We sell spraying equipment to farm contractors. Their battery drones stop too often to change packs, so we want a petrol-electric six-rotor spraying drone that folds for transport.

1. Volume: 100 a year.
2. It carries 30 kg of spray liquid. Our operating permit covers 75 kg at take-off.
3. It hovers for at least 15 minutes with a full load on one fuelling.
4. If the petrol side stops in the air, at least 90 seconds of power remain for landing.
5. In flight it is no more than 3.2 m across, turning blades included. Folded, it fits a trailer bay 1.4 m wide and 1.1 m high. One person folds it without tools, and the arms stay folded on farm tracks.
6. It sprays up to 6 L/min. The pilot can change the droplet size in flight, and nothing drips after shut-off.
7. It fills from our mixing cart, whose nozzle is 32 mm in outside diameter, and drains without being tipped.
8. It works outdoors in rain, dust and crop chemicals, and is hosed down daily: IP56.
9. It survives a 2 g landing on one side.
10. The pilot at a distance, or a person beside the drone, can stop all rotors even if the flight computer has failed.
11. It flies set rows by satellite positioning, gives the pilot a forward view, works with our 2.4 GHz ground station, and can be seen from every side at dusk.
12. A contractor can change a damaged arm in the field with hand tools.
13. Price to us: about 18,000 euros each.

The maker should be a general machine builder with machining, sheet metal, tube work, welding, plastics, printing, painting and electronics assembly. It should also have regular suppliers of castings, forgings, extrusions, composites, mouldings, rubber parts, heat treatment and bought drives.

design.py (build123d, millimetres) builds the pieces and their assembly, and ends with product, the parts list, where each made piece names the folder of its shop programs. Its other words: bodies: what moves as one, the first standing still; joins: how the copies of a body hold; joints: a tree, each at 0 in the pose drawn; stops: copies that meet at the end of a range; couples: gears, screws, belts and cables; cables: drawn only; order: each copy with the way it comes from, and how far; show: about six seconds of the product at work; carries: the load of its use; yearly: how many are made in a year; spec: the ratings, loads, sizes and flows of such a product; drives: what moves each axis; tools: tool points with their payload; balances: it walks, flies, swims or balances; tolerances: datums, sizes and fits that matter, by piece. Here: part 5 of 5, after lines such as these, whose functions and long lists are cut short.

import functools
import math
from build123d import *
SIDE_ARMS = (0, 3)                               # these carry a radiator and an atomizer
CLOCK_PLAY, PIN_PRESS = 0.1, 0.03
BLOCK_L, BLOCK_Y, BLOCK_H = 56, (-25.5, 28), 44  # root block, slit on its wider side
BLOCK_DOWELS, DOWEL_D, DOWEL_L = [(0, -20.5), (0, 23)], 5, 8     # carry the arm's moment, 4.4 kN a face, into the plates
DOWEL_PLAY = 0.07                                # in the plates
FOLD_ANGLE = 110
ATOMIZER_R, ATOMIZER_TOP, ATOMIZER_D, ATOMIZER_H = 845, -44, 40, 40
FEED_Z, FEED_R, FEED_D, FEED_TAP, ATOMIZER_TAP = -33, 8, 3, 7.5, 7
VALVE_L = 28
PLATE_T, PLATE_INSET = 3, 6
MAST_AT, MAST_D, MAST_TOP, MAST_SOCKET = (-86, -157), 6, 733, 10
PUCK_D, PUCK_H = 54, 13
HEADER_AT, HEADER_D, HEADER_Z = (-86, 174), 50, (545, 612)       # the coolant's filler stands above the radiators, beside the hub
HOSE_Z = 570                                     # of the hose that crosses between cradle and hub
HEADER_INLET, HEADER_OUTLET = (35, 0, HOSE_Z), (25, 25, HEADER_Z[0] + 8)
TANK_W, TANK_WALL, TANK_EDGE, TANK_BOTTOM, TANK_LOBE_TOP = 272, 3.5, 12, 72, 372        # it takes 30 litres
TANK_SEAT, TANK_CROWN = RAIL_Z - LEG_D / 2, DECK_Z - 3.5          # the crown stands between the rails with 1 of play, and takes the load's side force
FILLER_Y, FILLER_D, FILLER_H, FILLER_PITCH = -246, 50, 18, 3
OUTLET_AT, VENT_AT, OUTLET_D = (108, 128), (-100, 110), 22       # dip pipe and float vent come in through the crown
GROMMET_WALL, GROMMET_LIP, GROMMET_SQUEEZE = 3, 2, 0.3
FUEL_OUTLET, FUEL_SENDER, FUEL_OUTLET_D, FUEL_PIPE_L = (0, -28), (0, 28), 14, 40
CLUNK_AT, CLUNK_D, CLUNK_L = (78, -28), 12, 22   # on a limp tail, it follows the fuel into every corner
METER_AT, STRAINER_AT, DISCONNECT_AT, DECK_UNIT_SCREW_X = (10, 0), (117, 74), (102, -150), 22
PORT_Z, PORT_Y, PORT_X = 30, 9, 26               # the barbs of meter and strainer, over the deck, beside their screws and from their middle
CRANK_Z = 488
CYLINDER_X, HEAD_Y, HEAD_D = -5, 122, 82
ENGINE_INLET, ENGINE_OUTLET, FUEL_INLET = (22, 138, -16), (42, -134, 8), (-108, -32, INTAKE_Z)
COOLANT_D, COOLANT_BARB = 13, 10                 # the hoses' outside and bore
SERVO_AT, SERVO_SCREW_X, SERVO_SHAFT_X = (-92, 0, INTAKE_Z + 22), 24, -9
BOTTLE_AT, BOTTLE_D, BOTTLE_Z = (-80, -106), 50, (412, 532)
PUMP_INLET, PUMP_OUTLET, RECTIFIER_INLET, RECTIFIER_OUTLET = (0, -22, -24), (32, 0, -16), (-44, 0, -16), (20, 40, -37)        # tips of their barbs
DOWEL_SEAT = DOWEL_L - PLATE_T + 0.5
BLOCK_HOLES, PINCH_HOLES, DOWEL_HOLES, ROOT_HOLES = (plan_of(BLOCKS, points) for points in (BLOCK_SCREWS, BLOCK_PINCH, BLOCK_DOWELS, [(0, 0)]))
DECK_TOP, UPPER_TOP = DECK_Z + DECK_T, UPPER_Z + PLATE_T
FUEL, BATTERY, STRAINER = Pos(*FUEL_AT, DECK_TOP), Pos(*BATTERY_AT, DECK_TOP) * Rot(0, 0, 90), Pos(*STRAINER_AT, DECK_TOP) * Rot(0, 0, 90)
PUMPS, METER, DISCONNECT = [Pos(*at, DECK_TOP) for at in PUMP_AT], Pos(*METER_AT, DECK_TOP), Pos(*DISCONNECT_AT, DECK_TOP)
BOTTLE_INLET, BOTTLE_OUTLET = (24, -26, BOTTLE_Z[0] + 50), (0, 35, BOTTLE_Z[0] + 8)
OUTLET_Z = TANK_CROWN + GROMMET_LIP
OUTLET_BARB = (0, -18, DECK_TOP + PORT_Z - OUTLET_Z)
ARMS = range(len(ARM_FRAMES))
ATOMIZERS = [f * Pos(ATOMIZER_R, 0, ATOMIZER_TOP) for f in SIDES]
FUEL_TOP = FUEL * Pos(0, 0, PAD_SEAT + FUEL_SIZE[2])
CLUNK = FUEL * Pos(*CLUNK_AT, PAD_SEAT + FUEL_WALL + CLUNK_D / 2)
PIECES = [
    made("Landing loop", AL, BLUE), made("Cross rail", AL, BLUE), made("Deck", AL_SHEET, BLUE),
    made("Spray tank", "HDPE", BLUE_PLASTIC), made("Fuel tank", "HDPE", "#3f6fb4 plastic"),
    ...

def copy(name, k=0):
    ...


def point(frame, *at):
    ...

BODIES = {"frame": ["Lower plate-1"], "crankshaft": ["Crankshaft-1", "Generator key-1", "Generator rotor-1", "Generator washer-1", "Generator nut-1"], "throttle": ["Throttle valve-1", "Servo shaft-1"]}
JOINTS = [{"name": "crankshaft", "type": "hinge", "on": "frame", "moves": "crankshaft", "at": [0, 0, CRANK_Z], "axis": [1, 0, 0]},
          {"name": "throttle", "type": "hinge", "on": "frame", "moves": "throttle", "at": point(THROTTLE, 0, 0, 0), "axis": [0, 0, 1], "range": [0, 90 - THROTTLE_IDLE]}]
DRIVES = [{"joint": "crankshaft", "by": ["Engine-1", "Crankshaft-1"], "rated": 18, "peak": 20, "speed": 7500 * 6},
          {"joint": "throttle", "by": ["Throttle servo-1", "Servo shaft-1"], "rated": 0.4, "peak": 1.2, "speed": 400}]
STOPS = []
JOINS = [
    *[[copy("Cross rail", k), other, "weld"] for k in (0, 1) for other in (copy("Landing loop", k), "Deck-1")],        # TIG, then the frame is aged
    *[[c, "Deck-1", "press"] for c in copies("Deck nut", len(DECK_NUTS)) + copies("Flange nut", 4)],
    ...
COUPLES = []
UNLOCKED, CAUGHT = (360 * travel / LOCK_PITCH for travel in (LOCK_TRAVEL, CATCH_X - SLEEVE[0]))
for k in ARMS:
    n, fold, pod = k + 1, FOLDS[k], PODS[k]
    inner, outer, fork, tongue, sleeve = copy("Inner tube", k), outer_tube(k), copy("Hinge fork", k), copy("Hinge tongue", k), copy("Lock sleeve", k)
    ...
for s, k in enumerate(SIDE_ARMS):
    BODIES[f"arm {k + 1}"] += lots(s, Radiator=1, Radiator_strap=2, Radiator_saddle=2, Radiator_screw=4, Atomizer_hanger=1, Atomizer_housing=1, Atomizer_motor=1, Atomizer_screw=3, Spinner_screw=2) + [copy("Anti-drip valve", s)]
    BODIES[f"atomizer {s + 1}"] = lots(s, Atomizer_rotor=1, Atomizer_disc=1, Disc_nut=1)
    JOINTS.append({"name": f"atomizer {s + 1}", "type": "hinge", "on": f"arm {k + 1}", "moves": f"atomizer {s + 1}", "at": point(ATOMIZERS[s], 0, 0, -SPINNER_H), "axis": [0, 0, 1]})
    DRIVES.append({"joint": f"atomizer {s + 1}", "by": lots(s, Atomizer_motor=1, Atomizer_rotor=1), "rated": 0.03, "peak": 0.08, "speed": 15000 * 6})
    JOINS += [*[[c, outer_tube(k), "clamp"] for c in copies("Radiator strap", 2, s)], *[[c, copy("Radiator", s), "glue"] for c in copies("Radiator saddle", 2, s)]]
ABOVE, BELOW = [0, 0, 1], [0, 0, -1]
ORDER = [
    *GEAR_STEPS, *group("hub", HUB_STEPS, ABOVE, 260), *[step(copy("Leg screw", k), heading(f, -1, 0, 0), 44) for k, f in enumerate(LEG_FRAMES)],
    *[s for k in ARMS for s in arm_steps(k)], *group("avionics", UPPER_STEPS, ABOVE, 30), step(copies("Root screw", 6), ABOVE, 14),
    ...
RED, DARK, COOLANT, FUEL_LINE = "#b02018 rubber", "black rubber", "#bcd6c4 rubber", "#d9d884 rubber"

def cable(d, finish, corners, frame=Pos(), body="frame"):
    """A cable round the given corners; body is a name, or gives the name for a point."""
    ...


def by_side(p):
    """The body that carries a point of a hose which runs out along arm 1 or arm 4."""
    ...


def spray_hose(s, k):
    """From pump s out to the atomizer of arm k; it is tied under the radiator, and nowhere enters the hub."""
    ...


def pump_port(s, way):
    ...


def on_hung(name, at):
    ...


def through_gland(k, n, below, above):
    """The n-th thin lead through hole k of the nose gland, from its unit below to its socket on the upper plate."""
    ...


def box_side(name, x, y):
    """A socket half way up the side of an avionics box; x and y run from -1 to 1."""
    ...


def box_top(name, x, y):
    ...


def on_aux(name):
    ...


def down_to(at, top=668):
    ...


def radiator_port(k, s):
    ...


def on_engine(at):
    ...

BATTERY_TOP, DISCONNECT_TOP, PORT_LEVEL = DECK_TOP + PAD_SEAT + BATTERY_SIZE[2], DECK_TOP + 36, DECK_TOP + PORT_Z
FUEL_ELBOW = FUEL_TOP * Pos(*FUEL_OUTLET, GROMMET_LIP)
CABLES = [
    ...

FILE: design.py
    # through the nose gland
    through_gland(0, 2, [(MAST_AT[0] - PUCK_D / 2, MAST_AT[1], MAST_TOP + 5), (-126, MAST_AT[1], MAST_TOP + 5), (-126, MAST_AT[1], MAST_TOP - 14), (-94, -160, 696), (-94, -160, 610), (-106, -160, 572), (-100, -128, 570), (-100, -80, 570)],
                  [(-100, -50, 643), box_side("RTK receiver", -1, 0)]),
    through_gland(0, 1, [(-100, -138, BATTERY_TOP), (-106, -140, 520), (-101, -136, 566), (-101, -76, 564)], [(-80, -34, 645), (-10, -35, 645), box_side("Engine controller", -1, 0.6)]),
    through_gland(0, 0, [(44, -96, 536), (-40, -68, 536), (-108, -64, 546)], [(-80, -39, 641), (-8, -39, 641), box_side("Engine controller", -1, 0.1)]),
    through_gland(1, 0, [on_engine((SERVO_AT[0] - 10, 0, SERVO_AT[2] + 32)), (-102, 0, 534), (-122, -6, 542)], [(-80, -29, 641), (14, -30, 641), box_side("Engine controller", -0.4, 1)]),
    through_gland(1, 2, [(44, -90, 536), (-40, -62, 536), (-108, -58, 540), (-131, -14, 540)], [(-96, 4, 660), (-50, 30, 672), *down_to(on_aux("ignition"), 672)]),
    through_gland(2, 0, [(*METER_AT, DECK_TOP + 38), (*METER_AT, 340), (10, 50, 346), (-104, 50, 356), (-110, 44, 520), (-124, 12, 538)], [(-100, 22, 656), *down_to(on_aux("meter"), 660)]),
    *[through_gland(2, 2 - s, [point(PUMPS[s], 20, 0, 44), point(PUMPS[s], 20, 0, 62), *[(54, 58, 350)][s:], (-108, 58 + 8 * s, 356), (-118, 50 + 6 * s, 516), (-132, 14 + 6 * s, 532)],
                    [(-104, 30 + 6 * s, 660 + 4 * s), *down_to(on_aux(f"pump {s + 1}"), 668 + 4 * s)]) for s in (0, 1)],
    through_gland(3, 0, [(40, 87, 551), (20, 72, 546), (-108, 66, 546)], [(-100, 10, 654), (-60, -46, 660), (20, -50, 662), box_top("Engine controller", -0.2, 0.2)]),
    through_gland(3, 1, [(-97, 104, 540), (-116, 90, 540), (-130, 50, 552)], [(-100, 44, 650), *down_to(on_aux("coolant"), 658)]),
    through_gland(3, 2, [point(FUEL_TOP, *FUEL_SENDER, GROMMET_LIP + 10), point(FUEL_TOP, *FUEL_SENDER, 32), (-104, 160, 450), (-112, 80, 510), (-130, 34, 540)],
                  [(-104, 2, 650), (-64, -54, 664), (26, -70, 668), box_top("Engine controller", -0.3, -0.4)]),
    # ties that hold the satellite antenna's lead to its mast
    *[cable(1.2, DARK, [point(Pos(*MAST_AT, z) * Rot(0, 0, 20), *p) for p in ((14, -r), (-11, -r), (-11, r), (r, r), (r, -r - 1))]) for z, r in ((692, 4), (636, 5.8), (612, 5.8))],
    # sensor and ignition leads
    cable(3, DARK, [(34, -31, 499), (40, -96, 505), (60, -100, 505), (60, -100, 527)]),
    cable(5, DARK, [(60, -116, 535), (60, -170, 535), (CYLINDER_X, -172, CRANK_Z), (CYLINDER_X, -HEAD_Y - 24, CRANK_Z)]),
    cable(5, DARK, [(44, -84, 550), (CYLINDER_X, -84, 552), (CYLINDER_X, 172, 552), (CYLINDER_X, 172, CRANK_Z), (CYLINDER_X, HEAD_Y + 24, CRANK_Z)]),
    # fuel: the clunk's tail, and the line round the heat shield to the carburettor
    cable(5, FUEL_LINE, [point(FUEL_ELBOW, 0, 0, -FUEL_PIPE_L), point(CLUNK, FUEL_OUTLET[0] - CLUNK_AT[0], 0, 0), point(CLUNK, -CLUNK_L / 2, 0, 0)]),
    cable(6, FUEL_LINE, [point(FUEL_ELBOW, -16, 0, 7), point(FUEL_ELBOW, -126, 0, 7), (-126, 120, 376), (-122, -60, 366), (-72, -146, 387), (-104, -150, 440), (-118, -128, 490), (-112, -70, 464), on_engine(FUEL_INLET)]),
    # coolant: pump, rectifier, engine, header tank, far radiator, near radiator, bottle, pump; the hoses sag by what folding takes
    cable(COOLANT_D, COOLANT, [on_hung("Coolant pump", PUMP_OUTLET), on_hung("Rectifier", RECTIFIER_INLET)]),
    cable(COOLANT_D, COOLANT, [on_hung("Rectifier", RECTIFIER_OUTLET), on_hung("Rectifier", Vector(RECTIFIER_OUTLET) + (0, 44, 0)), on_engine((ENGINE_INLET[0], 180, ENGINE_INLET[2])), on_engine(ENGINE_INLET)]),
    cable(COOLANT_D, COOLANT, [on_engine(ENGINE_OUTLET), (106, -166, 476), (104, -140, HOSE_Z), (-10, -108, HOSE_Z), (-10, HEADER_AT[1], HOSE_Z), point(Pos(*HEADER_AT), *HEADER_INLET)]),
    cable(COOLANT_D, COOLANT, [point(Pos(*HEADER_AT), *HEADER_OUTLET), (-24, 236, HEADER_OUTLET[2]), (56, 330, 500), *radiator_port(3, -1)[::-1]], body=by_side),
    cable(COOLANT_D, COOLANT, [*radiator_port(3, 1), (-142, 340, 540), (-142, 210, 456), (-140, 60, 400), (-140, -70, 400), (-136, -210, 476), (-104, -330, 534), *radiator_port(0, -1)[::-1]], body=by_side),
    cable(COOLANT_D, COOLANT, [*radiator_port(0, 1), (66, -240, 470), (30, -168, 424), point(Pos(*BOTTLE_AT, -44), *BOTTLE_INLET), point(Pos(*BOTTLE_AT), *BOTTLE_INLET)], body=by_side),
    cable(COOLANT_D, COOLANT, [point(Pos(*BOTTLE_AT), *BOTTLE_OUTLET), (-76, 33, 410), on_hung("Coolant pump", Vector(PUMP_INLET) - (0, 41, 0)), on_hung("Coolant pump", PUMP_INLET)]),
    # spray: dip pipe, line strainer, flow meter, pumps, atomizers
    cable(12, DARK, [point(Pos(*OUTLET_AT, OUTLET_Z), *OUTLET_BARB), point(STRAINER, PORT_X, PORT_Y, PORT_Z)]),
    cable(12, DARK, [point(STRAINER, -PORT_X, PORT_Y, PORT_Z), (OUTLET_AT[0], METER_AT[1] + PORT_Y, PORT_LEVEL), point(METER, PORT_X, PORT_Y, PORT_Z)]),
    *[cable(8, DARK, [point(METER, 0, way * PORT_X, PORT_Z), pump_port(s, -way)]) for s, way in enumerate((-1, 1))],
    *[spray_hose(s, k) for s, k in enumerate(SIDE_ARMS)],
]

SPIN = {"throttle": 60, "crankshaft": 2880, **{f"rotor {k + 1}": 1440 for k in ARMS}, "atomizer 1": 3600, "atomizer 2": 3600}
product = {
    "name": "Folding hybrid crop-spraying hexacopter drone",
    "yearly": 100,
    "pieces": {name: piece for entry in PIECES for name, piece in entry.items()},
    "bodies": BODIES,
    "joins": JOINS,
    "joints": JOINTS,
    "stops": STOPS,
    "couples": COUPLES,
    "drives": DRIVES,
    "tools": [{"on": "Spray tank-1", "at": [0, 0, (TANK_BOTTOM + TANK_SEAT) / 2], "payload_kg": 30}],
    "carries": [{"on": ["Spray tank-1"], "newtons": 300}],
    "balances": True,
    "tolerances": {**{plate: {"features": [{"at": [x, y, PLATE_T / 2], "d": DOWEL_D + DOWEL_PLAY, "size": "H7", "position": 0.09} for x, y in DOWEL_HOLES]} for plate in ("Lower plate", "Upper plate")},
                   "Root block": {"features": [{"at": [x, y, s * (BLOCK_H - DOWEL_SEAT) / 2], "d": DOWEL_D - PIN_PRESS, "size": "H7", "position": 0.03} for x, y in BLOCK_DOWELS for s in (-1, 1)]}},
    "cables": CABLES,
    "order": ORDER,
    "show": [
        {"move": SPIN, "seconds": 3, "steady": True},
        {"move": {f"blade {k + 1}{letter}": angle for k in ARMS for letter, angle in (("a", 90), ("b", -90))}, "seconds": 1},
        {"move": {f"sleeve {k + 1}.turn": UNLOCKED for k in ARMS}, "seconds": 1},
        {"move": {f"fold {k + 1}": FOLD_ANGLE for k in ARMS}, "seconds": 1.5},
        {"move": {f"sleeve {k + 1}.turn": CAUGHT for k in ARMS}, "seconds": 0.5},
    ],
    "spec": {"grams": 41700, "volts": 52, "watts": 11400, "ip": 56, "use": "outdoor, wet",
             "loads": [{"on": copy("Blade hub", k), "newtons": 265, "way": ABOVE} for k in (0, 1)],        # peak thrust, on either kind of arm
             "flows": [{"of": "water", "bar": 0.1, "in": [0, FILLER_Y, TANK_LOBE_TOP + 8], "out": point(Pos(*OUTLET_AT, OUTLET_Z), 0, OUTLET_BARB[1] + 2, OUTLET_BARB[2]), "bore": 6},
                       *[{"of": "water", "bar": 2, "in": point(f, 2 - ATOMIZER_D / 2 - VALVE_L, 0, FEED_Z), "out": point(f, -FEED_R, 0, 1 - ATOMIZER_H), "bore": 2} for f in ATOMIZERS]]},
}
